**Kick-off: shelf-scanning robot**

We are starting a two-wheeled, self-balancing robot that drives supermarket aisles, photographs shelves and price tags, and reports gaps to the store's server. Staff now do this on foot, and do it too seldom. We build to order for one store operator at a time, about 30 robots a year. It is a premium product: cost matters less than safety among shoppers, but one-off costs have few units to carry them.

- **Driving:** 1 m/s on level, hard floors; 2.5 hours on a charge at an average of 60 W. The system runs at 36 V.
- **Size:** within 450 x 450 mm of floor while moving, under 1.6 m tall, under 20 kg.
- **Scanning:** shelves from 0.15 to 1.8 m high, passed at 0.6 to 1.0 m.
- **Staff screen:** about 10 inches, its centre 1.1 to 1.45 m above the floor.
- **Stopping:** an emergency stop within a standing person's reach, category 1 to IEC 60204-1. The robot must be at rest within 2 s, even if the battery drops out.
- **Abuse:** a 150 N blow on the stop control, and 30 N against the top of the screen's frame from the front, without damage.
- **Switched off:** it stands upright unattended and resists a steady 20 N at the top of the screen from any direction.
- **Dock, already settled:** 42 V, 2 A on two sprung plates, each 40 wide and 30 high, 10 apart. They end a tongue 100 wide, 72 to 110 above the floor, standing 40 out of the dock's face. Below it is a recess 60 wide, 68 high and 120 deep, whose sideways place we may choose. The robot may arrive 12 mm to either side.
- **Surroundings:** indoors, with splashes from mopping and curious children, so no cables outside.
- **Service:** the battery is changed in the store with hand tools.

---

## What tall and narrow means

I plan for 15.5 kg, or 152 N, with the battery and motors low. The mass centre is estimated at 269 mm above the floor and 6 mm behind the axle. Pushes arrive at 1,401 mm, so every newton has a long lever. Three states matter: balancing, stopping in an emergency, and standing without power.

## Wheels without play

A geared motor is smaller, but its backlash lets the body rock just where the balance torque changes sign. I choose direct-drive hub motors in 220 mm tyres. At 521 degrees a second they give 1 m/s.

The hardest static task is rising from a 12 degree backward lean: 152 N x (159 sin 12° + 6 cos 12°) mm = 6 N m. The pair gives 9 N m steadily and 24 N m at peak. Each wheel runs on two 6003 bearings on a fixed steel axle, whose 10 mm bore takes a 5 mm phase lead and a 3 mm sensor lead.

A milled flat on the axle is drawn against the 6 mm chassis plate by a saddle with four M8 screws. The saddle's top stops 1 mm short of the plate, so the pull goes into the flat. At 8 N m a screw the pull is about 20 kN; over the flat's half width of 3.9 mm that holds 78 N m, against the motor's 12.

## Falling the right way

Cutting power to a balancing robot drops it. Instead it brakes and sits back 12 degrees on a rubber heel, which needs no leg to move. The motor board does this alone, with its own motion sensor. One timer cuts the drives after 2 s and another opens the relay after 2.7 s.

A 0.625 F reserve covers a lost battery: ½ x 0.625 x (30² - 23²) = 116 J, against 8 J of motion at 1 m/s and 60 W x 1.9 s = 114 J for the loads, if the stop takes as long as it can. That is 6 J short, so the power board cuts the head's 12 V as soon as the supply falls below 30 V. The screen and three cameras, 11 W together, go dark, and the need falls to 8 + 49 x 1.9 = 101 J. Whether the other 15 J cover the motors' full torque is to be tested. The need is 87% of the new reserve, and supercapacitors count as worn at 70 to 80%, so it must be made larger.

The stop button is pressed downward. A sideways blow of 150 N would throw the robot over; downward, 27 mm behind the axle, it makes only 4 N m.

## Standing with the power off

Fixed outriggers that touch the floor would take away the lean by which the robot balances; raised clear of it, they can't hold it upright. One rear leg leaves the mass centre only 6 mm inside the wheel line, so 152 x 6 / 1,401 = 0.7 N would tip an upright robot forward. I therefore use two retracting legs, one behind and one ahead. The rear foot, drawn in, is also the heel. With its leg fully in, it would catch the robot only at 15 degrees, and the stop would take about 505 mm of length. So the controller draws that leg in to its switch and runs it 13.2 mm out again before the robot drives, which makes it 12 degrees. Resting there puts 152 x 39 / 214 x cos 38° = 22 N on the screw; the jolt of landing is to be tested.

Each leg is an aluminium tube driven by a stepper and a Tr8 x 2 screw, whose 2 mm lead locks itself. The actuators are rated at 120 N behind and 200 N ahead. If the whole weight tips onto the rear foot, the push along that leg is 152 cos 50° = 98 N.

The flatter front leg suffers more in bending: 152 sin 74.5° x 176 mm = 26 N m, or 84 MPa in its 15.94 x 11 tube. That is about a third of 6061-T6's yield. It runs beside the battery and enters the dock's recess.

## A mast that holds cameras

A 50 mm round tube would be stiffer fore and aft for its mass. But a 38 mm camera board measures 54 mm across its corners and doesn't enter a 45 mm bore. Two flat-oval 6063 rails, 40 x 15 x 2.5, leave 40.7 mm between them at the upper camera, and leads run inside them.

With 30 N at the screen's top, each rail sees 15 N x 1,187 mm = 17.8 N m above the mast foot. On about 1,730 mm³ that is 10 MPa. The rails alone bend about 3.5 mm. Two dowels a rail, 74 mm apart, carry the fore-and-aft moment into the foot.

Four side cameras scan, two at 520 mm and two at 1,297 mm. One height can't serve: from 0.6 m, a single camera halfway up would need 54 degrees each way. With two heights the upper camera needs atan(503 / 600) = 40 degrees, and its opening gives 45.

## The head's load path

The tablet sits in a bezel on a 3 mm aluminium plate, screwed to a block between the rails. The stop button governs: 150 N x 49 mm = 7.4 N m. At the block's upper screws only 37 mm of the plate's middle strip remains, which gives 132 MPa against a yield of about 190.

## Making thirty a year

Fifteen different painted shells would need fifteen moulds, which thirty robots don't repay. They are sintered PA12, with walls mostly 2.5 to 3 mm and bosses and louvres built in. Prints scatter in length, so the head shell's M3 screws, 285 mm apart at the corners, pass 4 mm holes.

Flat metal parts are laser-cut, with 5052 where they bend. Round ones are turned. The axle clamps, mast foot and head block are milled from 6061. Leg housings are printed, then reamed where the leg slides and the bush sits.

Motors, bearings, tyres, battery, lidar, cameras, computer, tablet and switches are bought.

## Leads, air and plugs

Rail slots of 60 x 18 pass a USB plug and are closed by split grommets. A 40 mm fan cools the computer. Air enters through the belly and leaves through louvres that fall outward and shed splashes.

The 12 V head lead and the lead that carries the stop signal to the motor board have plugs that fit no other socket. The remaining similar leads carry a label at each end, which names the socket.

## Building and opening it

Mast, wheels and legs go on the chassis plate first, then boards, shrouds and shells, then mast covers and head. The battery goes in last, through the belly, held by a strap with four M4 screws. For a battery change the robot is laid down; then only the belly cover, those screws and the pack's plug are undone. The reserve would stay charged once the pack is unplugged and the converters have stopped, so a 4.7 kΩ resistor lies across it for good. It takes at most 0.4 W and brings 42 V down to 5 V in 0.625 x 4,700 x ln(42 / 5) = 6,250 s, about 1¾ hours. The reserve must still be measured before work on the electronics. The resistor would also empty a full pack in about a month, so a robot that is put away has its pack unplugged. A new pack then has to refill it before the robot drives, without blowing the 15 A fuse; that is to be checked.

## Check against the brief

- **Speed:** met; at the controller's limit of 1 m/s the motors' back-EMF is about 0.8 x 9.1 = 7 V of the 36 V.
- **Running time:** met, 216 Wh / 60 W = 3.6 h when new and 36 x 6 x 0.8 / 60 = 2.9 h when worn. That takes cells of 3 Ah; with 2.2 Ah it would be 2.6 h new and only 2.1 h worn.
- **Size:** met in normal driving: 394 wide, about 375 long with the rear foot set as the heel, 1,414 tall. Met by calculation in an emergency stop, when the robot leans back 12 degrees and takes 132 + 42 cos 12° + 1,289 sin 12° = 441 mm of length. Braking has to be worked out for that, and the lean measured as the rubber heel lands: 0.4 degrees more would use up the room.
- **Mass:** estimated at 15.5 kg, and a sum of the pieces nears 17. Under 20 either way; to be weighed.
- **Scanning:** the camera openings allow the angles; the lens's field along the height and the legibility of tags are to be tested.
- **Screen:** met, 10.4 inches, centre at 1,277 mm.
- **Stopping:** not shown yet; estimated at up to 1.9 s of the 2 s, over 1.0 to 1.6 m forward from full speed. A heel at 15 degrees would allow 1.6 s; at 12 degrees the mass centre lies 39 mm behind the wheels instead of 47, so it can take 1.6 x 47 / 39 = 1.9 s. The braking has to be worked out, then tested, also with the battery cut. Braking first and cutting the drives afterwards is category 1; the circuit has still to be checked against IEC 60204-1. The button's top is 1,399 mm up, within a standing person's reach.
- **150 N on the button:** the plate holds. That the shell's screws hold isn't shown: their friction (4 x 150 N x 0.25 = 150 N) has no margin, and the clamped PA12 creeps. If they slip, the shell shifts about 0.5 mm, so it needs a ledge that bears on the plate. To be tested.
- **30 N on the frame:** rails and plate hold; the plate sees 30 N x 174 mm = 5.2 N m, less than from the button. A steady push sets a balancing robot on its heel, where it tips over at 152 x 175 / 1,380 = 19 N: missed. The heel must reach 30 x 1,380 / 152 = 272 mm behind the mass centre, not 175. With the 12 degree lean that would make the robot about 470 mm long as it drives, over the 450 allowed, so heel, lean and braking have to be worked out together. A parked robot is at its tipping limit, 152 x 280 / 1,401 = 30 N. That leaves no margin, so it is to be tested. The rear foot must land farther back; how far has to be worked out.
- **Standing upright, switched off:** met once both legs are out, with feet 286 mm behind and 225 mm ahead of the axle. If they can't run out, the robot rests on its heel, leaning back 12 degrees. That isn't upright and stays open: the legs need a supply for this case, or the operator must say whether the lean will do.
- **20 N from any side, parked:** missed. The nearest tipping line is 119 mm from the mass centre, which gives 13 N. Widening to 450 mm would give only about 14 N. Besides the legs, four fold-out feet must bring every line to at least 20 x 1,401 / 152 = 184 mm and clear the dock. The model below has neither these feet, nor the rear foot farther back, nor the skid under the nose, the larger reserve or the head shell's ledge; all of them hold up its release.
- **Dock:** met, with nothing to spare sideways. The contacts are 16 wide, so 12 mm either way brings their edges level with those of the 40 mm plates. The front foot ends about 77 mm inside the recess, whose middle must lie 48 mm to the robot's right.
- **Splashes:** to be tested.
- **No cables outside:** met; all leads run inside shells, rails and mast covers.
- **Battery change:** hand tools are enough, but the robot must be laid down. The reach to the pack's plug is to be tested.
- **Cost:** not costed.

Other weak spots are mine to watch. There is no front skid, so a failed motor board can drop the robot forward. So, at rest on its heel, can about 6 N m / 1.4 m = 4 N from behind. A skid under the nose must catch it; its reach has to be worked out. The mast's first bending mode is estimated at 12 Hz and needs a tap test. If the drives' peak current were steady, a 20 mΩ transistor in their feed would make 12² x 0.02 = 2.9 W and overheat. I choose one of at most 5 mΩ when hot, which makes 0.7 W; its temperature is to be measured. The motor board's current sensing and the soldering of pins joined to large copper areas need checking on the first boards.

design.py (build123d, millimetres) builds the pieces and their assembly, and ends with product, the parts list, where each made piece names the folder of its shop programs. Its other words: bodies: what moves as one, the first standing still; joins: how the copies of a body hold; joints: a tree, each at 0 in the pose drawn; stops: copies that meet at the end of a range; couples: gears, screws, belts and cables; rolls: how it runs on the floor; cables: drawn only; order: each copy with the way it comes from, and how far; show: about six seconds of the product at work; along: threaded on before the wire is fixed; yearly: how many are made in a year; spec: the ratings, loads, sizes and flows of such a product; drives: what moves each axis; balances: it walks, flies, swims or balances; unit: two parts of one bought reducer or screw. Part 1 of 4:

FILE: design.py
import functools
import math

from build123d import *


# A self-balancing shelf scanner. It faces -y, so its left is +x.
LOW = (Align.CENTER, Align.CENTER, Align.MIN)
HIGH = (Align.CENTER, Align.CENTER, Align.MAX)
UP, DOWN, FRONT, BACK, LEFT, RIGHT = (0, 0, 1), (0, 0, -1), (0, -1, 0), (0, 1, 0), (1, 0, 0), (-1, 0, 0)
SIDES = (1, -1)
PITCH = {2.5: 0.45, 3: 0.5, 4: 0.7, 5: 0.8, 6: 1, 8: 1.25}
TAP_DRILL = {3: 2.5, 4: 3.3, 5: 4.2, 6: 5, 8: 6.8}
CLEAR = {3: 3.4, 4: 4.5, 5: 5.5, 6: 6.6, 8: 9}
SINK = {4: 9.2, 6: 13.7}  # countersinks for ISO 10642
PILOT = {2.2: 1.75, 2.9: 2.3}  # for thread-forming screws in PA12
INSERTS = {3: (4, 6), 4: (5, 8)}  # heat-set inserts: hole, length


def grid(x, y):
    """The four corners x and y off the middle."""
    return [(i * x, j * y) for i in SIDES for j in SIDES]


def mirrored(*points):
    """The points on the left, then on the right."""
    return [(side * p[0], *p[1:]) for side in SIDES for p in points]


# Wheel axis
AXLE_Z = 110
TRACK = 310

# Hub motor; z runs outward from the wheel's middle and x points down
LEAD_IN = 0.5
TYRE_D, TYRE_W, TYRE_BORE = 220, 50, 137
RIM_D, RIM_BORE, RIM_W = 140, 122, 40
COVER_D, COVER_T, COVER_SPIGOT, COVER_RECESS, COVER_RECESS_D = 152, 4.5, 3, 1.5, 114
COVER_BOSS_D, COVER_H, COVER_HOLE = 44, 14, 29
COVER_SPIGOT_D = RIM_BORE - 0.04
COVER_CIRCLE, COVER_SCREWS, RIM_TAP = 131, 6, 13.5
BEARING_BORE, BEARING_D, BEARING_W, BEARING_RACE, BEARING_SEAT = 17, 35, 10, 23, 34.98  # 6003 in an N7 seat; both rings are pressed, so it has C3 clearance
BEARING_Z = RIM_W / 2 + COVER_RECESS
AXLE_IN, AXLE_OUT, AXLE_BORE, AXLE_BORE_END = -77, 33, 10, -4
AXLE_SHANK, AXLE_JOURNAL, AXLE_STEP, AXLE_SEAT, AXLE_COLLAR = 16.9, 17.006, 19.8, 20.05, 22  # journals 17 k5
AXLE_FLAT, AXLE_SLOT_Z, AXLE_SLOT_L, AXLE_SLOT_W = 7.5, -11.5, 17, 9
JOURNAL_IN = -33
CARRIER_FROM, CARRIER_TO, CARRIER_BORE, CARRIER_D, CARRIER_LIP = -2, 14.5, 20, 59.94, 65
STATOR_D, STATOR_BORE, STATOR_L, STATOR_SLOTS = 109, 60, 24, 27
ROTOR_D, ROTOR_BORE, ROTOR_L, MAGNET_T, MAGNET_L, MAGNETS = 121.94, 115, 33.8, 2.5, 26, 30
ROTOR_Z = COVER_SPIGOT + (ROTOR_L - RIM_W) / 2  # it is bonded against the inner cover's spigot
RING_D, RING_W, READER_GAP = 63.66, 9.5, 0.5
READER_L, READER_H, READER_T, READER_LEAD_D = 35, 16, 10, 7
READER_TOP = -RING_D / 2 - READER_GAP
READER_SCREWS = [(y, -42) for y in (-13, 13)]  # from the axle

# Chassis
PLATE_Z, PLATE_T, PLATE_HALF, PLATE_FRONT, PLATE_BACK = AXLE_Z + AXLE_FLAT, 6, 102, -96, 100
PLATE_TOP = PLATE_Z + PLATE_T
CLAMP_X, CLAMP_L, CLAMP_W, CLAMP_BELOW, CLAMP_ABOVE = TRACK / 2 + AXLE_IN, 37, 54, 22, 6.5
CLAMP_END, CLAMP_CAP_T = CLAMP_X + CLAMP_L, 12
CLAMP_SCREWS = [(CLAMP_L / 2 + x, y) for x, y in grid(10, 18)]
READER_PLATE_W, READER_PLATE_T, READER_PLATE_TOP, READER_PLATE_H = 40, 4, -9, 41
READER_PLATE_SCREWS = [(y, -15) for y in (-8, 8)]
LEAD_SLOT_X, LEAD_SLOT, LINER_T, LINER_LIP = 67, (17, 36, 6), 1.2, 1.5
BATTERY_W, BATTERY_L, BATTERY_H, BATTERY_AT = 90, 135, 60, (15, -10)  # it lies beside the front leg, and forward against the tail's weight
BATTERY_PLUG_AT, BATTERY_PLUG = (45, -1, 17), (12, 12, 16)  # its socket with the angled plug in it
PAD_T, PAD_SQUEEZED = 3, 2
BATTERY_Z = PLATE_Z - PAD_SQUEEZED - BATTERY_H
STRAP_T, STRAP_W, STRAP_R, STRAP_PLAY, STRAP_HALF, STRAP_TAB_W, STRAP_TAB_H = 1.5, 40, 1.5, 1, 84.5, 24, 16
STRAP_HOLES = grid(6, 79)
STRAP_SCREWS = [(BATTERY_AT[0] + x, BATTERY_AT[1] + y) for x, y in STRAP_HOLES]
STRAP_DEPTH = PLATE_Z - BATTERY_Z
FOOT_H, FOOT_D, FOOT_WINDOW = 90, 50, (44, 50, 10)
FOOT_SCREWS, FOOT_DOWELS = grid(35, 17.5), mirrored((15, 0))
DOWEL_D, DOWEL_L, DOWEL_DEEP = 5, 16, 10.5
DOWEL_SEAT, DOWEL_FIT = DOWEL_D - 0.02, DOWEL_D + 0.02
DOWEL_HOLES = (DOWEL_FIT, 5.3)  # in the plate: one locates, the wider one only clocks
BRACKET_W, BRACKET_T, BRACKET_R, BRACKET_LOW, BRACKET_TIP = 64, 3, 3, 126, -116
BRACKET_SCREWS = mirrored((14, 135), (14, 205))
BRACKET_WINDOWS = {272: (40, 14, 5), 240: (32, 26, 4)}  # by height: for the mast's leads, and for the sockets on the power board's back
BRACKET_NOTCH, CLINCH_D = (14, 35), 4.2  # the notch passes the lidar's plug
SHELL_SCREWS, SHELL_LUG_T = grid(92, 58), 7
SHROUD_SCREWS, SHROUD_LEDGE_T = [(94, y) for y in (-76, -41, 41, 76)], 5
BELLY_T, BELLY_SCREWS = 1.5, grid(79, 45)
BELLY_COVER, BELLY_OPENING = (174, -75, 84, 52, 101), (146, -73.5, 81, 46, 98)  # width, front, back, and width and end of a tongue; battery and strap pass the opening
BELLY_NOTCH_W, BELLY_NOTCH_Y = 32, -46  # for the front leg
BELLY_MIDDLE, KEY_WAY_D = (BATTERY_AT[0], 12), 8  # where the battery passes the opening; a hole in a shell for a hexagon key

# Circuit boards: size, holes and sockets about each one's middle
BOARD_T = 1.6
MOTOR_BOARD, MOTOR_BOARD_Y, MOTOR_BOARD_LIFT = (164, 64), -62, 3
MOTOR_BOARD_HOLES = [*grid(77.5, 27.5), (0, -27.5)]
INERTIAL_BOARD, INERTIAL_BOARD_AT, INERTIAL_BOARD_LIFT = (44, 66), (62, 61), 5
INERTIAL_BOARD_HOLES = grid(17.5, 28.5)
RESERVE_BOARD, RESERVE_BOARD_AT, RESERVE_BOARD_LIFT = (46, 68), (-63, 63), 3
RESERVE_BOARD_HOLES, RESERVE_SOCKET = grid(18.5, 29.5), (-7, -29)
POWER_BOARD, POWER_BOARD_Z, POWER_BOARD_LIFT = (94, 104), 211, 8
COMPUTER, COMPUTER_HOLES, COMPUTER_HOLE, COMPUTER_END = (56, 85), grid(24.5, 29), 2.7, 3.5  # Raspberry Pi pattern: M2.5 on 49 x 58, 3.5 from the lower end
COMPUTER_Z, SINK_S, SINK_H, SINK_TAP = -5, 40, 13, 8  # its holes' middle on the power board; its heat sink
ETHERNET_X, USB_XS, USB_STACK, USB_PLUG, USB_MOUTH, USB_HEIGHTS = -17.75, (1, 19), (14.5, 17.5, 16), (16, 11, 7.5), 55, (4.25, 12.25)  # two double USB-A sockets, with plugs whose leads leave sideways
HEADER_X, HEADER = -24.5, (5, 51, 14)  # the 40-pin header with its plug
POSTS = [(x, y + COMPUTER_Z) for x, y in COMPUTER_HOLES]
NOSE_BOARD, NOSE_BOARD_Y, NOSE_BOARD_HOLE = (24, 140), -106, 2.8
NOSE_BOARD_HOLES = [(0, -65), (0, 65), *mirrored((8, -11), (8, 34))]
BRIDGE_XS, BRIDGE_Y, THERMAL_PAD_T = (36, 50, 64), 8, 4  # a motor's three half bridges, over its thermal pad
MOTOR_SOCKETS = {"supply": (0, 3), "balance": (24, -26), "left phases": (54, 23), "right phases": (-54, 23), "left Hall": (64, -26), "right Hall": (-64, -26), "left encoder": (46, -26), "right encoder": (-46, -26)}
POWER_SOCKETS = {"battery": (38, -45), "drives": (-38, -45), "reserve": (-41, 8), "control": (41, -30), "leg": (41, -11), "front leg": (41, 9), "stop": (41, 34), "dock": (-41, -30), "fan": (-41, -18), "computer": (-40, -5), "head": (-41, 40)}
POWER_BACK_SOCKETS = {"switch": (-7, 29), "charger": (7, 29)}
COMPUTER_SOCKETS = {"power": (HEADER_X, -22), "serial": (HEADER_X, -14), "lidar": (HEADER_X, 8)}
INERTIAL_SOCKETS = {"power": (0, -27), "motors": (16, -14), "computer": (-16, -14), "nose": (16, 0), "front leg": (-16, 0), "leg": (-16, 13), "sonar": (16, 13)}
NOSE_SOCKETS = {"left sonar": (7.5, 2), "right sonar": (-7.5, 2), "left range": (7.5, 20), "right range": (-7.5, 20), "balance": (7.5, 48)}

# Base skin
WALL = 3
DRUM_R = 107
BODY_HALF = 102.5
BELLY_Z = 44
SEAM_ANGLE, SEAM = 32, 0.6  # the seam across the front lies in a plane through the axle
SEAM_SCREWS, SEAM_TAB = mirrored((84, -95, 7)), 4  # in the seam's plane and above it
NOSE_Y = -113
TOWER_BACK, BACK_SEAM_Z = 70, 224
TOWER_ROWS = [(20, 76, 44), (120, 76, 44), (166, 68, 36), (205, 61, 30), (245, 58, 26), (275, 58, 26)]  # height, half width, radius of the nose's corners
TOWER_BLEND = 16
DECK_Z = 306
DECK_SCREWS = mirrored((24, 298.5))
PEGS = mirrored((86, 209))
CAP_W, CAP_D, CAP_H, CAP_R, CAP_Y = 122, 68, 21, 30, -87
SCOOP_R, SCOOP_GAP, SCOOP_TILT = 550, 98, 37  # the arch under the nose
POD_X, POD_Z, POD_W, POD_H, POD_Y, POD_BLEND = 64.5, 87, 55, 30, NOSE_Y + 0.5, 2.8  # the sonar pods run out in the nose's rounded corners
SONAR_PITCH, SONAR_CAN, SONAR_L = 26, 16, 12
SONAR_Y = POD_Y + SONAR_L + 1
STRIP_Z, STRIP_L, STRIP_W = 161, 116, 5
TOF_X, TOF_Z, TOF_W, TOF_H, TOF_Y = 30, 126.5, 11, 10, -107
CONTACT_X, CONTACT_Z, CONTACT_W, CONTACT_T, CONTACT_L, CONTACT_SCREW_Y, CONTACT_PROUD = 25, 91, 16, 3, 22, -102, 3
LIDAR_Y, LIDAR_D, LIDAR_TOP, LIDAR_SEAT, LIDAR_MOTOR_D = -85, 60, 320, 292, 42
LIDAR_EARS, LIDAR_BASE_H, LIDAR_MOTOR_H = grid(21, 26), 12, 18
LIDAR_PLUG, LIDAR_PLUG_Z = (9, 6, 5), -11  # on its motor's back
ROCKER_AT, SOCKET_AT = (-26, 240), (26, 240)  # on the tower's back
LOUVRE_ZS, LOUVRE_W, LOUVRE_GAP, LOUVRE_DEEP = (257, 264, 271, 278), 76, 3, 7
TAIL_RIGHT, TAIL_LEFT, TAIL_KNEE, TAIL_END, TAIL_FLOOR, TAIL_TOP, TAIL_R = -76, 46, 104, 228, 62, 160, 12
TAIL_SLOT, TAIL_SLOT_Y = (18, 44), 200  # the shell slides on past the rear leg's bare end
TAIL_SEAM_Y, TAIL_BOSS, TAIL_BOSS_L, TAIL_SEAT, TAIL_SCREWS = 196, 11, 13, 4, [(38, 152), (-18, 152), (38, 78), (-68, 78)]  # the cap on the tail's end
FAIRING_W, FAIRING_TOP, FAIRING_OVER = 68, 222, 29  # over the rear leg
REAR_SONAR_Y, REAR_SONAR_Z = TAIL_END - SONAR_L - 1, 128

# Shroud: place along the axle, radius
SHROUD_IN = 103
SHROUD_R = 132
SHROUD_LIP_Z = 52
SHROUD_PROFILE = [(SHROUD_IN, DRUM_R + 2), (120, SHROUD_R), (171, SHROUD_R), (186, 110), (187, 99), (194, 92), (197, 66)]

# Parking legs; z runs down a leg from its motor's flange, and its guide slot faces -y
# Parked upright, the feet meet the floor 286 behind and 225 ahead of the axle; the strokes reach 3 or more below it
# For driving, the rear leg is run 13.2 out from its inner switch, and its foot is the tail's heel: stopped, the robot sits on it, leaning back 12 degrees
# Here the leg is drawn fully in, as it is when the shells go on
LEG_TILT, FRONT_LEG_TILT = 50, -74.5  # from plumb
LEG_AT, FRONT_LEG_AT = (0, 92, 176), (-48, 178, 123)
LEG_STROKE, FRONT_LEG_STROKE = 92, 170
HOUSING_L, FRONT_HOUSING_L = 155, 244
KEEPER_T, KEEPER_R, KEEPER_SCREWS = 2, 4, [(side * 10.5, side * 10.5) for side in SIDES]
FERRULE_D, FERRULE_L, FERRULE_GRIP, FERRULE_R, LEG_WAY_D = 22, 20, 14, 5, 26
LEG_TOP, LEG_HEAD_D, LEG_HEAD_L, LEG_D, LEG_BORE = 9.5, 22.9, 20, 15.94, 11
LEG_L, FRONT_LEG_L = [long + KEEPER_T + 1 + FERRULE_GRIP - LEG_TOP for long in (HOUSING_L, FRONT_HOUSING_L)]
GUIDE_Z, GUIDE_HEAD, GUIDE_SLOT = 24, 8.5, 9.1
HOUSING_D, HOUSING_BORE, HOUSING_FLANGE, HOUSING_RIB, HOUSING_RIB_W = 29, 23, 5, 17.5, 15  # the bore is reamed
BUSH_SEAT, BUSH_SHOULDER, BUSH_SHOULDER_D = 21.97, 8, 18  # so is the seat
RELIEF_L, RELIEF = 2, 0.6  # each reamer runs out in a relief at the shoulder
HOUSING_SCREWS, HOUSING_FOOT_T, HOUSING_FOOT_Y, CHEEK_X, CHEEK_T, CHEEK_L = mirrored((33.5, 38), (33.5, 92)), 7, 31, 26, 4, 70
KEEL_Y, KEEL_T = 76, 10
FRONT_HOUSING_SCREWS, FRONT_HOUSING_FLANGE, FRONT_HOUSING_WEB = [(FRONT_LEG_AT[0], y) for y in (-38, 44, 68)], (14, 10), 6
LIMIT_L, LIMIT_W, LIMIT_T, LIMIT_HOLES = 22, 8, 5, (8.5, 15)

# Mast
RAIL_W, RAIL_D, RAIL_WALL, RAIL_R = 15, 40, 2.5, 7
RAIL_LEAN = 1.35
RAIL_FOOT_X, RAIL_FOOT_Z, RAIL_L = 49, 124, 1110
FOOT_BOLTS, RAIL_DOWELS, BLOCK_BOLTS, RAIL_GROMMET = (21, 71), (9, 83), (1046, 1091), 560  # along the rail
RAIL_ACCESS, RAIL_SLOT = 10.5, (60, 18)  # the slot passes a USB-A plug
RAIL_PLUG_T, RAIL_PLUG_OVER, RAIL_LEADS = 6, 0.5, {-11: 4, 11: 3}  # the leads' places and diameters
BOOT_TOP = 465  # a joint across the mast's face
BOOT_ROWS = [(DECK_Z, 3.4, 27), (322, 2.9, 24.5), (350, 2.5, 23), (400, 2.2, 22.2), (BOOT_TOP, 1.5, 21.5)]  # height, wall beside the rail, half depth
BOOT_SCREWS = mirrored((20, 394))
PANEL_Y, PANEL_T, PANEL_SPLIT = 18, 2.5, -3
WINDOW_LOW, WINDOW_HIGH = 742, 970
LOWER_SCREWS, UPPER_SCREWS, PANEL_BOSS_Y = (490, 630, 724), (988, 1065, 1112), 4
PORT_ZS, PORT_W, PORT_H, PORT_FLOOR, PORT_Y = (566, 1021), 23, 10, 6, -12
PANE_W, PANE_H, PANE_T = 27, 16, 1.5
CAMERA_BOARD, CAMERA_HOLES, CAMERA_LENS, CAMERA_Y = 38, grid(14, 14), 15.5, 7  # M12 board camera
LOW_CAMERA_X, LOW_CAMERA_Y, LOW_CAMERA_Z = 10, 41, 520  # a pair behind the mast that looks at the low shelves
FIN_T, FIN_H, FIN_END, HOOD_H, HOOD_SCREWS = 3, 36, 62, 48, (-7, 7)
LOW_PANE_X = LOW_CAMERA_X + CAMERA_LENS + 0.5
NECK_Z = 1127

# Head
HEAD_Z, HEAD_W, HEAD_H, HEAD_R = 1277, 176, 274, 7
HEAD_FRONT, HEAD_SEAM, HEAD_BACK = -37, -20.5, 26  # depths
HEAD_T = 2.5
SCREEN_W, SCREEN_H = 136, 228
TABLET_W, TABLET_H, TABLET_T, TABLET_PLAY = 157, 248, 7, 1.2  # 10.4 inch
HEAD_PLATE_W, HEAD_PLATE_H, HEAD_PLATE_T = 136, 267, 3
HEAD_SCREWS = grid(60, 129.3)
HEAD_SHELL_HOLE, HEAD_SHELL_COUNTERBORE, HEAD_PLATE_HOLE = 4, 6.5, 3.6  # the M3 screws have room for the shrinkage of bezel and shell
BLOCK_Z, BLOCK_H, BLOCK_D = 1150, 85, 30
BLOCK_SCREWS = mirrored((8, 8), (8, 77))  # above the block's foot
TONGUE_W, TONGUE_Z = 12, 10  # on the block's back
SIDE_CAMERA_X, SIDE_CAMERA_Y, SIDE_CAMERA_Z = 62, 1.5, 20
HEAD_PLATE_Y, HEAD_SCREW_Y = HEAD_SEAM - HEAD_PLATE_T, HEAD_SEAM + 4
UPPER_TOP = HEAD_Z - HEAD_H / 2 - 0.3
PANE_X = SIDE_CAMERA_X + CAMERA_LENS + 0.8  # clear of the lens wherever the shell sits on its screws
SIDE_BRACKET_SCREWS = [(44, -13), (44, 13)]
HUB_Z, HUB_SIZE, HUB_SCREWS, HUB_EAR_T = 22, (52, 30, 11), mirrored((30, 0)), 2.5
FOAM_X, FOAM_SIZE = 58, (16, 200, 6)
STOP_Y, STOP_Z, STOP_POD, STOP_POD_LOW = 27, 95, 40, 44  # the stop button's pod on the head's back

# Bought parts
STEPPER_S, STEPPER_L, STEPPER_P, STEPPER_DEEP = 42.3, 34, 31, 4.5  # NEMA 17: side, length, pitch and depth of its M3 holes
STEPPER_PILOT, STEPPER_PH, STEPPER_D, STEPPER_SL = 22, 2, 8, 120  # centring boss and its height, screw and its length
STEPPER_SHAFT, STEPPER_KEY = 5, 2.5  # the rear shaft and its hexagon socket, by which a leg is wound in by hand
FRONT_STEPPER_L, FRONT_STEPPER_SL = 40, 200
STEPPER_FRONT, STEPPER_REAR, STEPPER_CH = 8, 9, 4.5  # end caps, chamfer of the corners
STEPPER_NUT, STEPPER_NT, STEPPER_NB, STEPPER_NL, STEPPER_NP, STEPPER_NH = 22, 3.5, 10.2, 15, 16, 3.5  # nut: flange, its thickness, barrel, length, hole circle, holes
BUSH_BORE, BUSH_OD, BUSH_L = 16, 22, 16
FAN_S, FAN_T, FAN_P, FAN_HOLE, FAN_BORE, FAN_HUB = 40, 10, 32, 3.5, 37.4, 21
FAN_BLADES, FAN_ARMS, FAN_ARM, FAN_WIRE = 7, 3, 2, 1.2
SWITCH_PANEL = 2  # behind rocker and socket; the stop button takes the whole wall
STOP_D, STOP_COLLAR, STOP_COLLAR_H, STOP_NECK, STOP_DEEP = 16, 20, 5, 9.5, 28
STOP_HEAD, STOP_HEAD_H, STOP_RISE, STOP_TRAVEL, STOP_NUT, STOP_NUT_H = 30, 14, 27, 4, 20, 4
STOP_BLOCK_W, STOP_BLOCK_L, STOP_TAB = 8.8, 17.8, (2.8, 0.5, 6)
ROCKER_HOLE, ROCKER_BEZEL, ROCKER_LIP, ROCKER_DEPTH, ROCKER_BALL, ROCKER_TIP = 15, 18, 1.8, 12, 12.2, 10
ROCKER_PANEL_MIN, ROCKER_PANEL_MAX = 0.8, 2.5
ROCKER_TABS, ROCKER_TAB, ROCKER_TAB_T, ROCKER_TAB_L = [(0, -3.5), (0, 3.5)], 4.8, 0.8, 7
SOCKET_PIN, SOCKET_MOUTH, SOCKET_DEEP = 2.45, 6.3, 10  # for a 5.5 x 2.5 barrel plug
SOCKET_FLANGE, SOCKET_FLANGE_H, SOCKET_NECK, SOCKET_FLATS, SOCKET_LEN, SOCKET_NUT, SOCKET_NUT_H = 13.8, 2, 12, 11, 14, 14, 4.3
SOCKET_TAGS, SOCKET_TAG = [(0, 0), (0, -4), (0, 4)], (2.2, 0.4, 4.5)
GROMMET_LIP, GROMMET_BARB, GROMMET_WALL, GROMMET_F = 1.5, 0.7, 2.5, 2
POST_D, POST_L, POST_STUD, POST_AF, POST_DEPTH = 2.5, 25, 6, 5, 6
BEND = 3.3  # the radius of a cable's bends, in diameters


def rail_x(z):
    """The middle of a mast rail at that height."""
    return RAIL_FOOT_X - (z - RAIL_FOOT_Z) * math.tan(math.radians(RAIL_LEAN))


def rail_gap(z):
    """Half the room between the rails at that height."""
    return rail_x(z) - RAIL_W / 2 / math.cos(math.radians(RAIL_LEAN))


def facing_front(y):
    """A sketch plane across the robot: x to the robot's left, y upward, its normal to the front."""
    return Plane.XZ.offset(-y)


def at(point, out):
    """The place of a screw or a hole: on a face at that point, with z out of the face."""
    return Plane(point, z_dir=out).location


WHEEL_PLACES = [Rot(0, 0, turn) * Pos(TRACK / 2, 0, AXLE_Z) * Rot(0, 90, 0) for turn in (0, 180)]
SIDE_PLACES = [Rot(0, 0, turn) * Pos(0, 0, AXLE_Z) for turn in (0, 180)]
RAIL_PLACES = [Rot(0, 0, turn) * Pos(RAIL_FOOT_X, 0, RAIL_FOOT_Z) * Rot(0, -RAIL_LEAN, 0) for turn in (0, 180)]
LEG_PLACE = Pos(LEG_AT) * Rot(180 + LEG_TILT, 0, 0)
FRONT_LEG_PLACE = Pos(FRONT_LEG_AT) * Rot(180 + FRONT_LEG_TILT, 0, 0) * Rot(0, 0, -90)
LEG_PLACES = [LEG_PLACE, FRONT_LEG_PLACE]
RAIL_DOWEL_PLACES = [rail * at((-RAIL_W / 2, 0, z), LEFT) for rail in RAIL_PLACES for z in RAIL_DOWELS]
REAR_SONAR_PLACE = Pos(0, REAR_SONAR_Y, REAR_SONAR_Z) * Rot(-90, 0, 0)
LOW_CAMERA_PLACES = [Pos(0, LOW_CAMERA_Y, LOW_CAMERA_Z) * Rot(0, turn, 0) for turn in (0, 180)]
SEAM_PLANE = Plane(Pos(0, 0, AXLE_Z) * Rot(-SEAM_ANGLE, 0, 0))
SIDE_CAMERA_PLACES = [Pos(0, 0, SIDE_CAMERA_Z) * Rot(0, turn, 0) for turn in (0, 180)]
SEAM_PLACES = [SEAM_PLANE.location * at(point, BACK) for point in SEAM_SCREWS]
COVER_HOLES = [place.position for place in PolarLocations(COVER_CIRCLE / 2, COVER_SCREWS)]

# Tapped holes of the machined pieces, each in its piece: place, thread, depth of the thread (None goes through)
PLATE_TAPS = [
    *[(at((x, y, PLATE_T), UP), 4, None) for x, y in (*SHELL_SCREWS, *mirrored(*SHROUD_SCREWS), *HOUSING_SCREWS, *STRAP_SCREWS)],
    *[(at((x, y + MOTOR_BOARD_Y, PLATE_T), UP), 3, None) for x, y in MOTOR_BOARD_HOLES],
    *[(at((x + INERTIAL_BOARD_AT[0], y + INERTIAL_BOARD_AT[1], PLATE_T), UP), 3, None) for x, y in INERTIAL_BOARD_HOLES],
    *[(at((x + RESERVE_BOARD_AT[0], y + RESERVE_BOARD_AT[1], PLATE_T), UP), 3, None) for x, y in RESERVE_BOARD_HOLES],
]
CLAMP_TAPS = [(at((CLAMP_L, y, z), LEFT), 4, 10) for y, z in READER_PLATE_SCREWS]
RIM_TAPS = [(at((p.X, p.Y, side * RIM_W / 2), (0, 0, side)), 4, RIM_TAP) for side in SIDES for p in COVER_HOLES]
FOOT_TAPS = [*[(at((x, y, 0), DOWN), 6, 16) for x, y in FOOT_SCREWS], *[(at((x, -FOOT_D / 2, z - PLATE_TOP), FRONT), 4, 10) for x, z in BRACKET_SCREWS]]
FOOT_RAIL_TAPS = [(Pos(0, 0, -PLATE_TOP) * rail * at((-RAIL_W / 2, 0, z), LEFT), 5, 13) for rail in RAIL_PLACES for z in FOOT_BOLTS]
BLOCK_TAPS = [*[(at((x, HEAD_SEAM, z), FRONT), 4, 10) for x, z in BLOCK_SCREWS], (at((0, HEAD_SEAM + BLOCK_D, TONGUE_Z), BACK), 4, 10)]
BLOCK_RAIL_TAPS = [(Pos(0, 0, -BLOCK_Z) * rail * at((-RAIL_W / 2, 0, z), LEFT), 5, 12) for rail in RAIL_PLACES for z in BLOCK_BOLTS]
LEG_TAPS = [(at((x, 0, 0), DOWN), 3, 8) for x in (-8, 8)]
GUIDE_TAP = (at((0, -LEG_HEAD_D / 2, GUIDE_Z - LEG_TOP), FRONT), 5, None)


def drilled_depth(thread, depth):
    """A blind hole goes three pitches deeper than its thread."""
    return depth + 3 * PITCH[thread]


def blind_hole(d, depth):
    """Cuts a drilled hole with its point at the current locations."""
    Cylinder(d / 2, depth, align=HIGH, mode=Mode.SUBTRACT)
    with Locations((0, 0, -depth)):
        Cone(0, d / 2, d / 2 / math.tan(math.radians(59)), align=HIGH, mode=Mode.SUBTRACT)


def tapped_holes(taps, through=0):
    """Cuts the listed tapped holes."""
    for thread, depth in dict.fromkeys(tap[1:] for tap in taps):
        with Locations(*[tap[0] for tap in taps if tap[1:] == (thread, depth)]):
            Cylinder(thread / 2, depth or through, align=HIGH, mode=Mode.SUBTRACT)
            if depth:
                blind_hole(TAP_DRILL[thread], drilled_depth(thread, depth))


def hole(d, depth):
    """Cuts a flat-bottomed hole down from the current locations."""
    Cylinder(d / 2, depth, align=HIGH, mode=Mode.SUBTRACT)


def turned(*outline):
    """The half section of a round piece, as (diameter, z) corners."""
    with BuildSketch(Plane.XZ) as section:
        Polygon(*[(d / 2, z) for d, z in outline], align=None)
    return section.sketch


# ---- The skin


def tower_section(z, half, corner, inset):
    half, front, back = half - inset, NOSE_Y + inset, TOWER_BACK - inset
    right = [(half - 5, front), (half, -30), (half, 30), (half - 7, back)]
    with BuildSketch(Plane.XY.offset(z)) as section:
        Polygon(*right, *[(-x, y) for x, y in reversed(right)], align=None)
        for y, radius in ((front, corner), (back, 14), (-30, 200), (30, 80)):
            fillet([v for v in section.vertices() if abs(v.Y - y) < 1e-6 and abs(v.X) > half - 7.01], radius - inset)
    return section.sketch


def on_drum(edge):
    points = [edge @ t for t in (0, 0.3, 0.5, 1)]
    return points[2].Z > BELLY_Z + 5 and all(abs(math.hypot(p.Y, p.Z - AXLE_Z) - DRUM_R) < 0.01 and abs(p.X) < 90 for p in points)


def fairing_y(z):
    """The fairing's back, which runs beside the rear leg, at that height."""
    tilt = math.radians(LEG_TILT)
    return LEG_AT[1] + FAIRING_OVER / math.cos(tilt) + (LEG_AT[2] - z) * math.tan(tilt)


@functools.cache
def base_body(inset):
    """The base's outer body, or with an inset the room in it: drum, tower, lidar cap, sonar pods and tail."""
    sections = [tower_section(*row, inset) for row in (*TOWER_ROWS, (DECK_Z - inset, *TOWER_ROWS[-1][1:]))]
    with BuildPart() as cap:
        with BuildSketch(Plane.XY.offset(DECK_Z - inset)):
            with Locations((0, CAP_Y)):
                RectangleRounded(CAP_W - 2 * inset, CAP_D - 2 * inset, CAP_R - inset)
        extrude(amount=2 * inset - CAP_H)
        if not inset:
            fillet(cap.faces().sort_by(Axis.Z)[0].edges(), 2.5)
    with BuildPart() as drum:
        with Locations((0, 0, AXLE_Z)):
            Cylinder(DRUM_R - inset, 2 * BODY_HALF + inset, rotation=(0, 90, 0))
    with BuildPart() as pods:
        with BuildSketch(facing_front(POD_Y + inset)):
            with Locations((0, POD_Z)):
                RectangleRounded(2 * POD_X + POD_W - 2 * inset, POD_H - 2 * inset, 8 - 2 * inset)
        extrude(amount=-30)
        if not inset:
            fillet(pods.faces().sort_by(Axis.Y)[0].edges(), 2.5)
            add(drum.part)
            fillet(pods.edges(Select.NEW), POD_BLEND)
            split(bisect_by=Plane.XY.offset(BELLY_Z))
    with BuildPart() as tail:
        with BuildSketch(Plane.YZ.offset(TAIL_RIGHT + inset)) as side:
            Polygon((0, BELLY_Z), (TAIL_KNEE, BELLY_Z), (TAIL_END, TAIL_FLOOR), (TAIL_END, TAIL_TOP), (0, TAIL_TOP), align=None)
            fillet(side.vertices().group_by(Axis.X)[-1], TAIL_R)
            offset(amount=-inset, kind=Kind.INTERSECTION)
        extrude(amount=TAIL_LEFT - TAIL_RIGHT - 2 * inset)
        if not inset:
            fillet([edge for edge in tail.faces().filter_by(Axis.X).edges() if edge.center().Y > TAIL_KNEE - 10], WALL)
    with BuildPart() as fairing:
        with BuildSketch(Plane.YZ) as side:
            Polygon((0, AXLE_Z), (fairing_y(AXLE_Z), AXLE_Z), (fairing_y(FAIRING_TOP), FAIRING_TOP), (0, FAIRING_TOP), align=None)
            fillet(side.vertices().group_by(Axis.Y)[-1].sort_by(Axis.X)[-1], 7)
            offset(amount=-inset, kind=Kind.INTERSECTION)
        extrude(amount=FAIRING_W / 2 - inset, both=True)
        fillet([edge for edge in fairing.faces().filter_by(Axis.X).edges() if edge.center().Z > TAIL_TOP and edge.center().Y > 10], 6 - inset)
    with BuildPart() as body:
        add(drum.part)
        loft(sections)
        split(bisect_by=Plane.XY.offset(BELLY_Z + inset))
        if not inset:
            fillet(body.edges().filter_by(on_drum), TOWER_BLEND)
        add(pods.part)
        add([cap.part, tail.part, fairing.part])
        with Locations(Pos(0, 0, AXLE_Z) * Rot(-SCOOP_TILT, 0, 0) * Pos(0, 0, -SCOOP_GAP - SCOOP_R)):
            Cylinder(SCOOP_R + inset, 300, rotation=(90, 0, -90), mode=Mode.SUBTRACT)
    return body.part


@functools.cache
def shroud_body(inset):
    """A shroud's outer body about the axle, or the room in it."""
    with BuildSketch(Plane.XY) as profile:
        Polygon((SHROUD_IN, -20), (SHROUD_PROFILE[-1][0], -20), *reversed(SHROUD_PROFILE), align=None)
        if inset:
            offset(amount=-inset, kind=Kind.INTERSECTION)
        else:
            fillet([v for v in profile.vertices() if v.Y > 0 and v.X > SHROUD_IN + 1], 4)
        split(bisect_by=Plane.ZX)
    with BuildPart() as body:
        revolve(profile.sketch, Axis.X)
    return body.part


def boot_section(z, beside, deep):
    with BuildSketch(Plane.XY.offset(z)) as section:
        RectangleRounded(2 * (rail_x(z) + RAIL_W / 2 + beside), 2 * deep, RAIL_R + beside)
    return section.sketch


@functools.cache
def boot_body():
    """The sleeve that flares from the rails into the deck; the hollow between the rails fades out in it."""
    sections = [boot_section(*row) for row in BOOT_ROWS]
    with BuildPart() as body:
        loft(sections)
        for turn in (0, 180):
            with BuildSketch(Plane(Rot(0, 0, turn) * Pos(0, -PANEL_Y - 0.2, BOOT_TOP) * Rot(-4.2, 0, 0)).offset(1)):
                with Locations((0, -10)):
                    RectangleRounded(2 * rail_x(BOOT_TOP) - 8, 20, 7)
            extrude(amount=-90, mode=Mode.SUBTRACT)
    return body.part


def head_section(y, wide, low, high, radius):
    with BuildSketch(facing_front(y)) as section:
        with Locations((0, (low + high) / 2)):
            RectangleRounded(wide, high - low, radius)
    return section.sketch


@functools.cache
def head_back_body(inset):
    """The back of the head about the screen's middle, or the room in it; its underside is flat where the mast enters."""
    low, wide = inset - HEAD_H / 2, HEAD_W - 2 * inset
    rim = head_section(HEAD_SEAM - bool(inset), wide, low, -low, HEAD_R - inset)
    back = head_section(HEAD_BACK - inset, wide - 20, low, 70 - 2 * inset, 16 - inset)
    shoulder = head_section(HEAD_SEAM + 8 - inset / 2, wide, low, -low, HEAD_R - inset)
    end = STOP_Y + STOP_POD / 2
    with BuildPart() as pod:
        with BuildSketch(Plane.YZ):
            Polygon((0, STOP_POD_LOW), (HEAD_BACK - 4, STOP_POD_LOW), (end, STOP_POD_LOW + 14), (end, STOP_Z), (0, STOP_Z), align=None)
            offset(amount=-inset, kind=Kind.INTERSECTION)
        extrude(amount=STOP_POD / 2 - inset, both=True)
        if not inset:
            fillet([edge for edge in pod.edges() if edge.center().Y > HEAD_BACK - 3], HEAD_T)
    with BuildPart() as body:
        loft([rim, shoulder, back], ruled=True)
        if not inset:
            fillet(body.faces().sort_by(Axis.Y)[-1].edges(), 3)
        add(pod.part)
    return body.part


# ---- Wheels


def axle_outline():
    """The ground axle from its inner end outward, as (diameter, z)."""
    shoulder = BEARING_Z - 0.05
    return [(AXLE_SHANK - 1, AXLE_IN), (AXLE_SHANK, AXLE_IN + LEAD_IN), (AXLE_SHANK, JOURNAL_IN - 1), (AXLE_JOURNAL, JOURNAL_IN), (AXLE_JOURNAL, -shoulder), (AXLE_STEP, -shoulder), (AXLE_STEP, CARRIER_FROM - 1), (AXLE_SEAT, CARRIER_FROM),
            (AXLE_SEAT, CARRIER_TO), (AXLE_COLLAR, CARRIER_TO), (AXLE_COLLAR, shoulder), (AXLE_JOURNAL, shoulder), (AXLE_JOURNAL, AXLE_OUT - LEAD_IN), (AXLE_JOURNAL - 1, AXLE_OUT)]


def make_axle():
    with BuildPart() as axle:
        revolve(turned((0, AXLE_IN), *axle_outline(), (0, AXLE_OUT)), Axis.Z)
        with Locations(at((0, 0, AXLE_IN), DOWN)):  # the way for the motor's leads
            blind_hole(AXLE_BORE, AXLE_BORE_END - AXLE_IN)
            Cone(AXLE_BORE / 2, AXLE_BORE / 2 + LEAD_IN, LEAD_IN, align=HIGH, mode=Mode.SUBTRACT)
        with BuildSketch(Plane.YZ):
            with Locations((0, AXLE_SLOT_Z)):
                SlotOverall(AXLE_SLOT_L, AXLE_SLOT_W, rotation=90)
        extrude(amount=AXLE_COLLAR, mode=Mode.SUBTRACT)
        with Locations((-AXLE_FLAT, 0, AXLE_IN)):  # the flat that takes the motor's torque
            Box(5, AXLE_COLLAR, CLAMP_L, align=(Align.MAX, Align.CENTER, Align.MIN), mode=Mode.SUBTRACT)
    return axle.part


def make_stator_carrier():
    with BuildPart() as carrier:
        revolve(turned((CARRIER_BORE, CARRIER_FROM), (CARRIER_D, CARRIER_FROM), (CARRIER_D, STATOR_L / 2), (CARRIER_LIP, STATOR_L / 2), (CARRIER_LIP, CARRIER_TO), (CARRIER_BORE, CARRIER_TO)), Axis.Z)
        circles = carrier.edges().filter_by(GeomType.CIRCLE).group_by(Axis.Z)
        chamfer([circles[0].sort_by(SortBy.RADIUS)[-1], circles[-1].sort_by(SortBy.RADIUS)[0]], LEAD_IN)
    return carrier.part


def make_rim():
    with BuildPart() as rim:
        Cylinder(RIM_D / 2, RIM_W)
        Hole(RIM_BORE / 2)
        chamfer(rim.edges().filter_by(GeomType.CIRCLE), LEAD_IN)
        tapped_holes(RIM_TAPS)
    return rim.part


def cover_outline():
    """The hub cover's bore and recess, its spigot, and its outside, as (diameter, z)."""
    seat = COVER_RECESS + BEARING_W
    return ([(COVER_HOLE, COVER_H), (COVER_HOLE, seat), (BEARING_SEAT, seat), (BEARING_SEAT, COVER_RECESS + LEAD_IN), (BEARING_SEAT + 1, COVER_RECESS), (COVER_RECESS_D - 12, COVER_RECESS), (COVER_RECESS_D, -COVER_SPIGOT)],
            [(COVER_SPIGOT_D - 1, -COVER_SPIGOT), (COVER_SPIGOT_D, LEAD_IN - COVER_SPIGOT), (COVER_SPIGOT_D, 0), (COVER_D, 0)],
            [(COVER_D, COVER_T - 1), (COVER_D - 2, COVER_T), (COVER_BOSS_D, COVER_T), (COVER_BOSS_D, COVER_H - LEAD_IN), (COVER_BOSS_D - 1, COVER_H)])


def make_hub_cover():
    """Its flange lies on the rim at z = 0 and holds the tyre's bead."""
    with BuildPart() as cover:
        revolve(turned(*[corner for side in cover_outline() for corner in side]), Axis.Z)
        with Locations(*[(p.X, p.Y, COVER_T) for p in COVER_HOLES]):
            CounterSinkHole(CLEAR[4] / 2, SINK[4] / 2, counter_sink_angle=90)
    return cover.part


def make_tyre():
    """Its bore is drawn as moulded; it is stretched over the rim."""
    seat, top = TYRE_BORE / 2, TYRE_D / 2
    with BuildPart() as tyre:
        with BuildSketch(Plane.XZ):
            with BuildLine():
                Polyline((COVER_D / 2 + 1, -RIM_W / 2), (seat, -RIM_W / 2), (seat, RIM_W / 2), (COVER_D / 2 + 1, RIM_W / 2))
                for side in SIDES:
                    ThreePointArc((COVER_D / 2 + 1, side * RIM_W / 2), (top - 20, side * TYRE_W / 2), (top - 5, side * 18))
                ThreePointArc((top - 5, 18), (top, 0), (top - 5, -18))
            make_face()
            with Locations(*[(top, z) for z in (-12, -4.5, 4.5, 12)]):  # tread
                Rectangle(8, 2, mode=Mode.SUBTRACT)
        revolve(axis=Axis.Z)
        with PolarLocations(top - 21, 24):  # the cells that give it its spring
            Hole(6)
    return tyre.part


def make_stator_core():
    with BuildPart() as core:
        with BuildSketch():
            Circle(STATOR_D / 2)
            with PolarLocations(0, STATOR_SLOTS, 180 / STATOR_SLOTS):
                Polygon((35, -1.8), (52, -3.8), (52.6, -1), (56, -1), (56, 1), (52.6, 1), (52, 3.8), (35, 1.8), align=None, mode=Mode.SUBTRACT)
            Circle(STATOR_BORE / 2, mode=Mode.SUBTRACT)
        extrude(amount=STATOR_L / 2, both=True)
    return core.part


def make_stator_winding():
    with BuildPart() as coil:
        for x, wide in ((36, 8), (51, 11.4)):
            with BuildSketch(Plane.YZ.offset(x)):
                RectangleRounded(wide, STATOR_L + 10, 3)
        loft()
        Box(120, 4.7, STATOR_L, mode=Mode.SUBTRACT)
    with BuildPart() as winding:
        with PolarLocations(0, STATOR_SLOTS):
            add(coil.part)
    return winding.part


def make_stator_terminals():
    """The block in the stator's bore at which the phase and Hall leads end."""
    with BuildPart() as block:
        Cylinder(STATOR_BORE / 2, 9, align=LOW)
        with Locations((24, 0, 0)):
            Box(10, 18, 9, align=(Align.MIN, Align.CENTER, Align.MIN), mode=Mode.INTERSECT)
    return block.part


def make_rotor_ring():
    with BuildPart() as ring:
        Cylinder(ROTOR_D / 2, ROTOR_L)
        Hole(ROTOR_BORE / 2)
    return ring.part


def make_rotor_magnets():
    with BuildPart() as magnets:
        with BuildSketch():
            Circle(ROTOR_BORE / 2)
            Circle(ROTOR_BORE / 2 - MAGNET_T, mode=Mode.SUBTRACT)
            with PolarLocations(ROTOR_BORE / 2, MAGNETS):
                Rectangle(10, 1.2, mode=Mode.SUBTRACT)
        extrude(amount=MAGNET_L / 2, both=True)
    return magnets.part


def sleeve(outside, bore, length, broken=0):
    with BuildPart() as ring:
        Cylinder(outside / 2, length, align=LOW)
        Hole(bore / 2)
        if broken:
            chamfer(ring.edges().filter_by(GeomType.CIRCLE), broken)
    return ring.part


def make_inner_ring():
    return sleeve(BEARING_RACE - 0.2, BEARING_BORE, BEARING_W, 0.3)


def make_outer_ring():
    return sleeve(BEARING_D, BEARING_RACE + 0.2, BEARING_W, 0.3)


def make_encoder_ring():
    return sleeve(RING_D, COVER_BOSS_D + 0.04, RING_W, 0.3)


def make_encoder_reader():
    """About the axle; its foot lies on z = 0 and its lead leaves through the foot."""
    with BuildPart() as reader:
        with BuildSketch():
            with Locations((0, READER_TOP - READER_H / 2)):
                RectangleRounded(READER_L, READER_H, 1.5)
        extrude(amount=READER_T)
        with Locations(*[(x, y, READER_T) for x, y in READER_SCREWS]):
            CounterBoreHole(CLEAR[3] / 2, 2.9, 3.2)
    return reader.part


def make_reader_plate():
    with BuildPart() as plate:
        with BuildSketch():
            with Locations((0, READER_PLATE_TOP - READER_PLATE_H / 2)):
                RectangleRounded(READER_PLATE_W, READER_PLATE_H, 4)
            with Locations((0, READER_SCREWS[0][1])):
                Circle(READER_LEAD_D / 2, mode=Mode.SUBTRACT)
            with Locations(*READER_SCREWS):
                Circle(3 / 2, mode=Mode.SUBTRACT)
        extrude(amount=READER_PLATE_T)
        with Locations(*[(x, y, READER_PLATE_T) for x, y in READER_PLATE_SCREWS]):
            CounterSinkHole(CLEAR[4] / 2, SINK[4] / 2, counter_sink_angle=90)
    return plate.part

# ---- Chassis


def clamp_section():
    with BuildSketch() as section:
        with Locations((0, (CLAMP_ABOVE - CLAMP_BELOW) / 2)):
            Rectangle(CLAMP_W, CLAMP_ABOVE + CLAMP_BELOW)
        with Locations((0, 10)):
            SlotCenterToCenter(20, AXLE_SHANK + 0.04, rotation=90, mode=Mode.SUBTRACT)
        fillet([v for v in section.vertices() if abs(v.Y) > 1 and v.Y > -CLAMP_BELOW + 1], 1)
        fillet(section.vertices().group_by(Axis.Y)[0], 3)
    return section.sketch


def make_axle_clamp():
    """The saddle that draws the axle's flat against the chassis plate; the axle runs along x."""
    with BuildPart() as clamp:
        extrude(Plane.YZ * clamp_section(), CLAMP_L)
        with Locations(*[(x, y, 0) for x, y in CLAMP_SCREWS]):
            Hole(8 / 2)
        tapped_holes(CLAMP_TAPS)
    return clamp.part


def make_clamp_cap():
    """It lies on the chassis plate and carries the clamp screws' pull across to the axle's flat."""
    with BuildPart() as cap:
        with BuildSketch():
            with Locations((CLAMP_L / 2, 0)):
                RectangleRounded(CLAMP_L, CLAMP_W, 3)
            with Locations(*CLAMP_SCREWS):
                Circle(CLEAR[8] / 2, mode=Mode.SUBTRACT)
        extrude(amount=CLAMP_CAP_T)
    return cap.part


def make_slot_liner():
    """It keeps the wheel's and the battery's leads off the plate's cut edge; its lip lies on z = 0."""
    with BuildPart() as liner:
        for grow, amount in ((-0.3, -PLATE_T - 0.5), (LINER_LIP, LINER_LIP)):
            with BuildSketch():
                RectangleRounded(*LEAD_SLOT)
                offset(amount=grow)
            extrude(amount=amount)
        with BuildSketch():
            RectangleRounded(*LEAD_SLOT)
            offset(amount=-0.3 - LINER_T)
        extrude(amount=2 * PLATE_T, both=True, mode=Mode.SUBTRACT)
        ends = liner.faces().filter_by(Axis.Z).sort_by(Axis.Z)
        fillet([edge for end in (ends[0], ends[-1]) for edge in end.inner_wires()[0].edges()], 1)
    return liner.part


def plate_blank():
    """The chassis plate as the laser leaves it."""
    with BuildSketch() as blank:
        with Locations((0, (PLATE_FRONT + PLATE_BACK) / 2)):
            Rectangle(2 * PLATE_HALF, PLATE_BACK - PLATE_FRONT)
        Rectangle(2 * CLAMP_END, CLAMP_W)
        fillet(blank.vertices(), 2)
        with Locations(*mirrored((LEAD_SLOT_X, 0))):
            RectangleRounded(*LEAD_SLOT, mode=Mode.SUBTRACT)
        with Locations(*mirrored(*[(CLAMP_X + x, y) for x, y in CLAMP_SCREWS])):
            Circle(CLEAR[8] / 2, mode=Mode.SUBTRACT)
    return blank.sketch


def make_chassis_plate():
    with BuildPart() as plate:
        extrude(plate_blank(), PLATE_T)
        tapped_holes(PLATE_TAPS, PLATE_T)
        with Locations(*[at((x, y, 0), DOWN) for x, y in FOOT_SCREWS]):
            CounterSinkHole(CLEAR[6] / 2, SINK[6] / 2, counter_sink_angle=90)
        with Locations(*[(x, y, PLATE_T) for x, y in FRONT_HOUSING_SCREWS]):
            CounterSinkHole(CLEAR[4] / 2, SINK[4] / 2, counter_sink_angle=90)
        for place, d in zip(FOOT_DOWELS, DOWEL_HOLES):
            with Locations(place):
                Hole(d / 2)
    return plate.part


def between_rails(low, high, less=0):
    """The wedge between the rails' inner faces, from height low to high; it stands on its own x axis."""
    with BuildSketch() as wedge:
        Polygon((-rail_gap(low) + less, 0), (rail_gap(low) - less, 0), (rail_gap(high) - less, high - low), (-rail_gap(high) + less, high - low), align=None)
    return wedge.sketch


def foot_section():
    with BuildSketch() as section:
        add(between_rails(PLATE_TOP, PLATE_TOP + FOOT_H))
        fillet(section.vertices(), 1)
        with Locations((0, FOOT_H / 2 + 1)):
            RectangleRounded(*FOOT_WINDOW, mode=Mode.SUBTRACT)
    return section.sketch


def make_mast_foot():
    with BuildPart() as foot:
        extrude(Plane.XZ * foot_section(), FOOT_D / 2, both=True)
        tapped_holes(FOOT_TAPS + FOOT_RAIL_TAPS)
        with Locations(*[at((x, y, 0), DOWN) for x, y in FOOT_DOWELS], *[Pos(0, 0, -PLATE_TOP) * place for place in RAIL_DOWEL_PLACES]):
            blind_hole(DOWEL_SEAT, DOWEL_DEEP + 2)
    return foot.part


def block_section():
    with BuildSketch() as section:
        add(between_rails(BLOCK_Z, BLOCK_Z + BLOCK_H))
        fillet(section.vertices(), 1)
    return section.sketch


def make_head_block():
    with BuildPart() as block:
        extrude(facing_front(HEAD_SEAM) * block_section(), -BLOCK_D)
        tapped_holes(BLOCK_TAPS + BLOCK_RAIL_TAPS)
    return block.part


def make_mast_rail():
    """Its face toward the other rail is -x."""
    with BuildPart() as rail:
        with BuildSketch():
            RectangleRounded(RAIL_W, RAIL_D, RAIL_R)
            RectangleRounded(RAIL_W - 2 * RAIL_WALL, RAIL_D - 2 * RAIL_WALL, RAIL_R - RAIL_WALL, mode=Mode.SUBTRACT)
        extrude(amount=RAIL_L)
        with Locations(*[at((RAIL_W / 2, 0, z), LEFT) for z in FOOT_BOLTS + BLOCK_BOLTS]):
            CounterBoreHole(CLEAR[5] / 2, RAIL_ACCESS / 2, RAIL_W / 2)
        with Locations(*[at((-RAIL_W / 2, 0, z), RIGHT) for z in RAIL_DOWELS]):  # the dowels carry the mast's moment fore and aft
            hole(DOWEL_FIT, RAIL_W / 2)
        with BuildSketch(Plane.YZ):
            with Locations((0, RAIL_GROMMET)):
                SlotOverall(*RAIL_SLOT, rotation=90)
        extrude(amount=-RAIL_W / 2, mode=Mode.SUBTRACT)
    return rail.part


def make_rail_plug():
    """Foam, drawn as cut; squeezed into the rail's top, it grips the leads that hang from it."""
    with BuildPart() as plug:
        with BuildSketch():
            RectangleRounded(RAIL_W, RAIL_D, RAIL_R)
            offset(amount=RAIL_PLUG_OVER - RAIL_WALL)
            for y, d in RAIL_LEADS.items():
                with Locations((0, y)):
                    Circle(d / 2, mode=Mode.SUBTRACT)
                    Rectangle(RAIL_W, 1, align=(Align.MIN, Align.CENTER), mode=Mode.SUBTRACT)  # the slit through which the lead goes in
        extrude(amount=RAIL_PLUG_T)
    return plug.part


def strap_section(half, radii):
    """A bent section from the corners of one half and their radii."""
    with BuildSketch() as section:
        Polygon(*half, *[(-x, z) for x, z in reversed(half)], align=None)
        for (x, z), radius in zip(half, radii):
            if radius:
                fillet([v for v in section.vertices() if math.hypot(abs(v.X) - x, v.Y - z) < 0.01], radius)
    return section.sketch


def make_battery_strap():
    """A hat section whose walls stop the pack fore and aft, with a tab at each side; its flanges lie under the chassis plate at z = 0."""
    end, side, floor, tab, outer = BATTERY_L / 2 + STRAP_PLAY, BATTERY_W / 2 + STRAP_PLAY, -STRAP_DEPTH, STRAP_TAB_H - STRAP_DEPTH, STRAP_R + STRAP_T
    hat = strap_section([(end, floor), (end, 0), (STRAP_HALF, 0), (STRAP_HALF, -STRAP_T), (end + STRAP_T, -STRAP_T), (end + STRAP_T, floor - STRAP_T)], (STRAP_R, outer, 0, 0, STRAP_R, outer))
    tabs = strap_section([(side, floor), (side, tab), (side + STRAP_T, tab), (side + STRAP_T, floor - STRAP_T)], (STRAP_R, 0, 0, outer))
    with BuildPart() as strap:
        extrude(Plane.YZ * hat, STRAP_W / 2, both=True)
        extrude(Plane.XZ * tabs, STRAP_TAB_W / 2, both=True)
        with Locations(*STRAP_HOLES):
            hole(CLEAR[4], STRAP_T)
    return strap.part


def make_battery():
    with BuildPart() as pack:
        Box(BATTERY_W, BATTERY_L, BATTERY_H, align=LOW)
        fillet(pack.edges().filter_by(Axis.Y), 9)
        fillet(pack.faces().filter_by(Axis.Y).edges(), 2)
        with Locations(BATTERY_PLUG_AT):
            Box(*BATTERY_PLUG, align=(Align.MIN, Align.CENTER, Align.MIN))
    return pack.part


def pad(wide, long, thick):
    with BuildPart() as sheet:
        with BuildSketch():
            RectangleRounded(wide, long, 2)
        extrude(amount=thick)
    return sheet.part


def make_battery_pad():
    return pad(24, 120, PAD_T)


def make_thermal_pad():
    return pad(42, 12, THERMAL_PAD_T)


def make_tablet_pad():
    return pad(*FOAM_SIZE)


def lidar_opening():
    with BuildSketch() as opening:
        Circle((LIDAR_MOTOR_D + 1) / 2)
        RectangleRounded(*BRACKET_NOTCH, 4, align=(Align.CENTER, Align.MIN))
    return opening.sketch


def make_lidar_bracket():
    """An angle on the mast foot: its web carries the power board and the computer, its shelf the lidar."""
    back, front, under = -FOOT_D / 2, -FOOT_D / 2 - BRACKET_T, LIDAR_SEAT - BRACKET_T
    with BuildPart() as bracket:
        with BuildSketch(Plane.YZ) as section:
            Polygon((back, BRACKET_LOW), (back, LIDAR_SEAT), (BRACKET_TIP, LIDAR_SEAT), (BRACKET_TIP, under), (front, under), (front, BRACKET_LOW), align=None)
            fillet(section.vertices().group_by(Axis.X)[-1].sort_by(Axis.Y)[-1], BRACKET_R + BRACKET_T)
            fillet([v for v in section.vertices() if math.hypot(v.X - front, v.Y - under) < 0.01], BRACKET_R)
        extrude(amount=BRACKET_W / 2, both=True)
        with BuildSketch(facing_front(back)):
            with Locations(*BRACKET_SCREWS):
                Circle(CLEAR[4] / 2)
            with Locations(*[(x, POWER_BOARD_Z + z) for x, z in POSTS]):
                Circle(CLINCH_D / 2)
            for z, window in BRACKET_WINDOWS.items():
                with Locations((0, z)):
                    RectangleRounded(*window)
        extrude(amount=BRACKET_T, mode=Mode.SUBTRACT)
        extrude(Pos(0, LIDAR_Y, under) * lidar_opening(), BRACKET_T, mode=Mode.SUBTRACT)
        with Locations(*[(x, LIDAR_Y + y, LIDAR_SEAT) for x, y in LIDAR_EARS]):
            hole(3, BRACKET_T)
    return bracket.part


def belly_outline(wide, front, back, tongue_w, tongue_end):
    with BuildSketch() as outline:
        with Locations((0, front)):
            RectangleRounded(wide, back - front, 8, align=(Align.CENTER, Align.MIN))
        with Locations((BATTERY_AT[0], 0)):
            RectangleRounded(tongue_w, tongue_end, 3, align=(Align.CENTER, Align.MIN))
    return outline.sketch


def belly_blank():
    with BuildSketch() as blank:
        add(belly_outline(*BELLY_COVER))
        with Locations((FRONT_LEG_AT[0], BELLY_NOTCH_Y)):
            RectangleRounded(BELLY_NOTCH_W, 60, 5, align=(Align.CENTER, Align.MAX), mode=Mode.SUBTRACT)
        with Locations(*BELLY_SCREWS):
            Circle(CLEAR[4] / 2, mode=Mode.SUBTRACT)
        with Locations(BELLY_MIDDLE), GridLocations(8, 56, 11, 2):  # the cooling air's inlet
            SlotOverall(40, 3, rotation=90, mode=Mode.SUBTRACT)
    return blank.sketch


def make_belly_cover():
    with BuildPart() as cover:
        extrude(belly_blank(), BELLY_T)
    return cover.part


# ---- Parking legs


def leg_rod(long):
    with BuildPart() as leg:
        revolve(turned((LEG_BORE, 0), (LEG_HEAD_D - 1, 0), (LEG_HEAD_D, LEAD_IN), (LEG_HEAD_D, LEG_HEAD_L - LEAD_IN), (LEG_HEAD_D - 1, LEG_HEAD_L), (LEG_D, LEG_HEAD_L), (LEG_D, long - LEAD_IN), (LEG_D - 1, long), (LEG_BORE, long)), Axis.Z)
        tapped_holes(LEG_TAPS)
        tapped_holes([GUIDE_TAP], LEG_HEAD_D / 2)
    return leg.part


def make_leg():
    return leg_rod(LEG_L)


def make_front_leg():
    return leg_rod(FRONT_LEG_L)


def make_leg_foot():
    """A ferrule; the leg's end lies on z = 0. Its bore is drawn as moulded."""
    with BuildPart() as foot:
        with Locations((0, 0, -FERRULE_GRIP)):
            Cylinder(FERRULE_D / 2, FERRULE_L, align=LOW)
        fillet(foot.faces().sort_by(Axis.Z)[-1].edges(), FERRULE_R)
        hole(LEG_D - 0.4, FERRULE_GRIP)
    return foot.part


def limit_places(stroke):
    return [Pos(0, -HOUSING_RIB, z) * Rot(90, 0, turn) for z, turn in ((GUIDE_Z, 180), (GUIDE_Z + stroke, 0))]


def housing_bores(long):
    """The reamed bores, for the leg's head and for the bush: place, diameter, depth."""
    return [(at((0, 0, 0), DOWN), HOUSING_BORE, long - BUSH_L - BUSH_SHOULDER), (at((0, 0, long), UP), BUSH_SEAT, BUSH_L)]


def make_bush_keeper():
    with BuildPart() as keeper:
        with BuildSketch():
            RectangleRounded(HOUSING_D, HOUSING_D, KEEPER_R)
            Circle(BUSH_SHOULDER_D / 2, mode=Mode.SUBTRACT)
            with Locations(*KEEPER_SCREWS):
                Circle(CLEAR[3] / 2, mode=Mode.SUBTRACT)
        extrude(amount=KEEPER_T)
    return keeper.part
